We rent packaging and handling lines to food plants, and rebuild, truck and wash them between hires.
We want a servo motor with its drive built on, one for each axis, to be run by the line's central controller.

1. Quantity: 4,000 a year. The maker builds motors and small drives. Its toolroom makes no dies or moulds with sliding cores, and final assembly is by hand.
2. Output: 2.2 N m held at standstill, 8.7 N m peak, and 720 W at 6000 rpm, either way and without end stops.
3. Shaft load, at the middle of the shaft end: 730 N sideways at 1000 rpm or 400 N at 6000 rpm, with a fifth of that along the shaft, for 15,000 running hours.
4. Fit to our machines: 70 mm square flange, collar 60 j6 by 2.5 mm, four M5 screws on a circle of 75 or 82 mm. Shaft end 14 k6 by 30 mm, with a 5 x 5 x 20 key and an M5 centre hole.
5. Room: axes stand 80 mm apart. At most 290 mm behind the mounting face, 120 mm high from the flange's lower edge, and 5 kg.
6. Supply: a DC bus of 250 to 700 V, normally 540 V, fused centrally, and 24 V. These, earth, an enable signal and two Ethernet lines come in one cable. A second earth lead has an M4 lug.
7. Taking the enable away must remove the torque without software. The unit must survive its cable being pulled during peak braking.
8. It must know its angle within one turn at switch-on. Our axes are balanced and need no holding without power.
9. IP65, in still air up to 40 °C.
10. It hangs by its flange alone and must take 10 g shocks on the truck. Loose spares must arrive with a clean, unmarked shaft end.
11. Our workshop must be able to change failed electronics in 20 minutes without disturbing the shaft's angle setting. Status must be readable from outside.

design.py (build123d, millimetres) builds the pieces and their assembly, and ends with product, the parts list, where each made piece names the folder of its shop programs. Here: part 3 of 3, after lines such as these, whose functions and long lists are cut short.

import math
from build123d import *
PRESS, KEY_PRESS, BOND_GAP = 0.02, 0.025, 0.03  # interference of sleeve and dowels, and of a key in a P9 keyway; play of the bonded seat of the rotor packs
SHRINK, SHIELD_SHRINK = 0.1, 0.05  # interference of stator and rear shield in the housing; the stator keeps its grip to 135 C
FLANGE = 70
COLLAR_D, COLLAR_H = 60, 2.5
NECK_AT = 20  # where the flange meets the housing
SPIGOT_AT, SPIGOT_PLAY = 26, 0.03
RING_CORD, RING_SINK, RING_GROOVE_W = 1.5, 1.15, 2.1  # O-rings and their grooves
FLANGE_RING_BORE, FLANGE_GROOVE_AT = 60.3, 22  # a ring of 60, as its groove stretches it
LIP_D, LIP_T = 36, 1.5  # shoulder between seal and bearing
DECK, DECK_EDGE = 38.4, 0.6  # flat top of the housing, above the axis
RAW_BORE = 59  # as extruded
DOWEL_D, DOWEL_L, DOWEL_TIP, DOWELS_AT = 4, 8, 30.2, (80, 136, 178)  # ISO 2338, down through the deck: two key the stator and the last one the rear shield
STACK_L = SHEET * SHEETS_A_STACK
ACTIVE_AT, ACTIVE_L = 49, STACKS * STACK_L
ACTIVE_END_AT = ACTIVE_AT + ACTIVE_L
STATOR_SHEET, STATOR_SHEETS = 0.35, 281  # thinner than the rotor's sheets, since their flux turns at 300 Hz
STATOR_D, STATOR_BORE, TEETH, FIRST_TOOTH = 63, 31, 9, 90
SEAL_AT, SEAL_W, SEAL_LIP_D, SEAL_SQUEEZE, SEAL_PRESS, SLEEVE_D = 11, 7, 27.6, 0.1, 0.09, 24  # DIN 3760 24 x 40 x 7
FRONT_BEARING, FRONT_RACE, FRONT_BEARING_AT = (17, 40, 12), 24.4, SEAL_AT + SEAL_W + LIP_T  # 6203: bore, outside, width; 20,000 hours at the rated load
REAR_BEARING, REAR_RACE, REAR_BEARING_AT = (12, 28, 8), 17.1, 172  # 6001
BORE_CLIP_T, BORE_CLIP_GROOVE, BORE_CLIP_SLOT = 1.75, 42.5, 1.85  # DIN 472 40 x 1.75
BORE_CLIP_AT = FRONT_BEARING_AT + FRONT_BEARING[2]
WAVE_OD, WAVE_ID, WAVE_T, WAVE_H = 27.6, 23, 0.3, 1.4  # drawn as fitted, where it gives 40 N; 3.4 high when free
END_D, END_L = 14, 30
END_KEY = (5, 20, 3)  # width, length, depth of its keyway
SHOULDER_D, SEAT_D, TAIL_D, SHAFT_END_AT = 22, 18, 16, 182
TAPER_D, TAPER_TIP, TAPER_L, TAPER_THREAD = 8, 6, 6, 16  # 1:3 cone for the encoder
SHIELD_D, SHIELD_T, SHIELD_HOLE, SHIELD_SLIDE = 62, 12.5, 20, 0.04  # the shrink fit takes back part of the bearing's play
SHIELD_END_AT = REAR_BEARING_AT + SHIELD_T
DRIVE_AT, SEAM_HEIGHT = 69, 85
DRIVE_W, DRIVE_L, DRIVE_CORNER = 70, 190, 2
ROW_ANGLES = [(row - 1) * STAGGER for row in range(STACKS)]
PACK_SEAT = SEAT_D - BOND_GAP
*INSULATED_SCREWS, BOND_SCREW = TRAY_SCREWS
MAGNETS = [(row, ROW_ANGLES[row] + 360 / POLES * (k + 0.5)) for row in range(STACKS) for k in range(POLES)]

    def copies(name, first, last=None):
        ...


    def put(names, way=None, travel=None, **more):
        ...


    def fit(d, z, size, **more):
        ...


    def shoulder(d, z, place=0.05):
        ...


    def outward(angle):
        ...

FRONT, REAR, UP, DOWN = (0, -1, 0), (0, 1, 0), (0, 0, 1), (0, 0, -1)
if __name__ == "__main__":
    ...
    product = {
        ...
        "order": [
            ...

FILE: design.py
            {"group": "rotor", "steps": [
                put("Shaft"), put("Balance ring", REAR, 140),
                *[step for row, angle in enumerate(ROW_ANGLES) for step in (put(f"Pack key-{row + 1}", outward(90 + angle), 5), put([f"@pack {row + 1}"], REAR, SHAFT_END_AT - ACTIVE_AT + 2 - row * STACK_L))],
                put("Balance ring-2", REAR, 40),
                *[put(f"Magnet-{k + 1}", outward(angle), 8) for k, (row, angle) in enumerate(MAGNETS)],
                put("Rotor bandage", in_place="wound"), put(["Rear bearing outer ring", "Rear bearing inner ring"], REAR, 12),
                put("@front shield", FRONT, 70), put("Seal sleeve", FRONT, 50), put("Shaft circlip", FRONT, 45), put(["Shaft seal case", "Shaft seal lip"], FRONT, 50)]},
            {"group": "power stage", "steps": [
                put("Power board"), put(["Bridge module", "Phase plug"], DOWN, 8), put(["Bus capacitor", "Power header", "Board header"], UP, 10)]},
            {"group": "controller", "steps": [put("Control board"), put(["Board socket", "Signal header", "Encoder header"], DOWN, 10)]},
            {"group": "drive", "steps": [
                put("Tray"), put("Socket gasket", DOWN, 5), put("Hybrid socket", DOWN, 12), put(copies("Socket screw, thread lock", 4), DOWN, 30),
                put("Earth lug", UP, 5), put("Earth washer-3", UP, 5), put("Toothed washer-2", UP, 5), put("Earth screw", UP, 12),
                put("Insulating sheet", UP, 10), put("Thermal pad", UP, 10), put("@power stage", UP, 35), put(copies("Bridge screw, thread lock", 2), UP, 25),
                put(copies("Board screw, thread lock", 2), UP, 10), put(copies("Spacer", 4), UP, 10), put("Power plug", REAR, 10),
                put("@controller", UP, 10), put(copies("Board screw, thread lock", 3, 6), UP, 10), put(["Signal plug", "Encoder plug"], REAR, 6), put("Gap pad", UP, 5)]},
            put("Housing"), put(copies("Dowel", len(DOWELS_AT)), UP, 10), put("Rear shield", FRONT, 170), put("@stator", FRONT, 155), put("Wave spring", FRONT, 165),
            put("@rotor", FRONT, 165), put(copies("Flange screw, thread lock", 4), FRONT, 35),
            put(["Encoder", "Encoder shaft"], REAR, 45), put("Encoder centre screw, thread lock", REAR, 55), put(copies("Encoder screw, thread lock", 2), REAR, 45),
            put("Cover O-ring", REAR, 5), put("Rear cover", REAR, 10), put(copies("Cover screw, thread lock", 4), REAR, 12),

            put("Barrier gasket", UP, 5), put([*copies("Barrier washer", len(INSULATED_SCREWS)), "Bond washer"], UP, 5), put(copies("Lead grommet", 2), UP, 12), put("Encoder plug-2", UP, 25),
            put("@drive", UP, 30), put("Toothed washer-3", UP, 25), put([*copies("Tray screw, thread lock", len(INSULATED_SCREWS)), "Bond screw"], UP, 35),
            put("Lid seal", UP, 5), put("Lid", UP, 20), put([*copies("Nose screw, thread lock", 2), *copies("Lid screw, thread lock", 4)], UP, 25),
            put("Port seal", UP, 5), put("Port cover", UP, 10), put("Sealing washer", UP, 5), put("Port screw", UP, 10),
            put("Earth stud", UP, 10), put("Toothed washer", UP, 15), put("Earth nut", UP, 15), put("Earth washer", UP, 12), put("Earth washer-2", UP, 12), put("Earth nut-2", UP, 10),
            put("Earth label", UP, 5), put("Heat label", UP, 5), put("Key", UP, 6), put("Shaft cap", FRONT, 35),
        ],
        "show": [{"move": {"shipping cap": 2 * END_L}, "seconds": 0.8}, {"move": {"shaft": 90}, "seconds": 0.7}, {"move": {"shaft": 180}, "seconds": 0.7}, {"move": {"shaft": -90}, "seconds": 1},
                 {"move": {"shaft": 1080}, "seconds": 2.8}],
        "carries": [{"on": ["Shaft-1"], "newtons": 730}],  # radial, at 1000 rpm
        "stands": False,
        "mounted": ["Flange-1"],
        "tolerances": {  # collar j6; shaft end and journals k6, which is +0.001 to +0.012 and is given from the nominal size
            # The places of the shoulders hold the wave spring's room to 0.4 and the encoder's cone to 0.35 either way.
            "Flange": {"general": "ISO 2768-mK", "datums": [[COLLAR_D / 2 + 2, 0, 0], [COLLAR_D / 2, 0, -1]], "features": [
                fit(COLLAR_D, -1, [-0.007, 0.012]), fit(FRONT_BEARING[1], FRONT_BEARING_AT + 6, "H7", position=0.04), fit(FRONT_BEARING[1], SEAL_AT + 3, "H8", position=0.05),
                fit(STATOR_D - SPIGOT_PLAY, NECK_AT + 1, [-0.01, 0.01], position=0.04), fit(STATOR_D - 2 * RING_SINK, FLANGE_GROOVE_AT + 1, "h9"),
                shoulder(STATOR_D + 3, NECK_AT), shoulder(LIP_D + 2, FRONT_BEARING_AT), shoulder(FRONT_BEARING[1] + 1, BORE_CLIP_AT + BORE_CLIP_SLOT)]},
            "Housing": {"general": "ISO 2768-mK", "datums": [[STATOR_D / 2 + 2, 0, NECK_AT], [STATOR_D / 2, 0, ACTIVE_AT], [DOWEL_D * 2, DECK, ACTIVE_END_AT]], "features": [
                fit(STATOR_D, ACTIVE_AT + ACTIVE_L / 2, [-0.015, 0.015]), fit(SHIELD_D, REAR_BEARING_AT + 4, "H6", position=0.04), shoulder(RAW_BORE + 1, SHIELD_END_AT),
                *[{"at": [(DOWEL_D - PRESS) / 2, DECK - 3, station], "size": "H7", "position": 0.05} for station in DOWELS_AT]]},
            "Rear shield": {"general": "ISO 2768-mK", "datums": [[0, SHIELD_HOLE, SHIELD_T], [(SHIELD_D + SHIELD_SHRINK) / 2, 0, 2]], "features": [
                fit(SHIELD_D + SHIELD_SHRINK, 2, [-0.01, 0.01]), fit(REAR_BEARING[1] + SHIELD_SLIDE, 2, [-0.008, 0.008], position=0.03), shoulder(WAVE_ID, REAR_BEARING[2] + WAVE_H)]},
            "Shaft": {"general": "ISO 2768-mK", "datums": [[(SHOULDER_D - 2) / 2, 0, BORE_CLIP_AT], [FRONT_BEARING[0] / 2, 0, FRONT_BEARING_AT + 6]], "features": [
                *[fit(d, station, [0, 0.012], ra=0.8) for d, station in ((END_D, -2), (FRONT_BEARING[0], FRONT_BEARING_AT + 6), (REAR_BEARING[0], REAR_BEARING_AT + 4))],
                fit(PACK_SEAT, ACTIVE_AT + 2, "h6"), shoulder(TAIL_D - 2, REAR_BEARING_AT, 0.1), shoulder(TAPER_D + 1, SHAFT_END_AT, 0.1),
                {"at": [0, END_D / 2 - 2, END_KEY[1] / 2 - END_L / 2], "size": [-0.017, 0.013]}]},  # the keyway, P9
            "Seal sleeve": {"general": "ISO 2768-mK", "features": [fit(SLEEVE_D, 4, "h8", ra=0.4), fit(FRONT_BEARING[0] - PRESS, 4, "H6")]},
            "Stator lamination": {"general": "ISO 2768-fH", "features": [fit(STATOR_D + SHRINK, STATOR_SHEET / 2, [0, 0.02])]},
        },
        "spec": {"size": [FLANGE, DRIVE_AT + DRIVE_L + END_L, None], "grams": 4200, "volts": 700, "watts": 720, "ip": 65, "rpm": 6000,
                 "mates": [["Flange-1", "PCD 82"]], "loads": [{"joint": "shaft", "newton_metres": 8.7}]},
    }
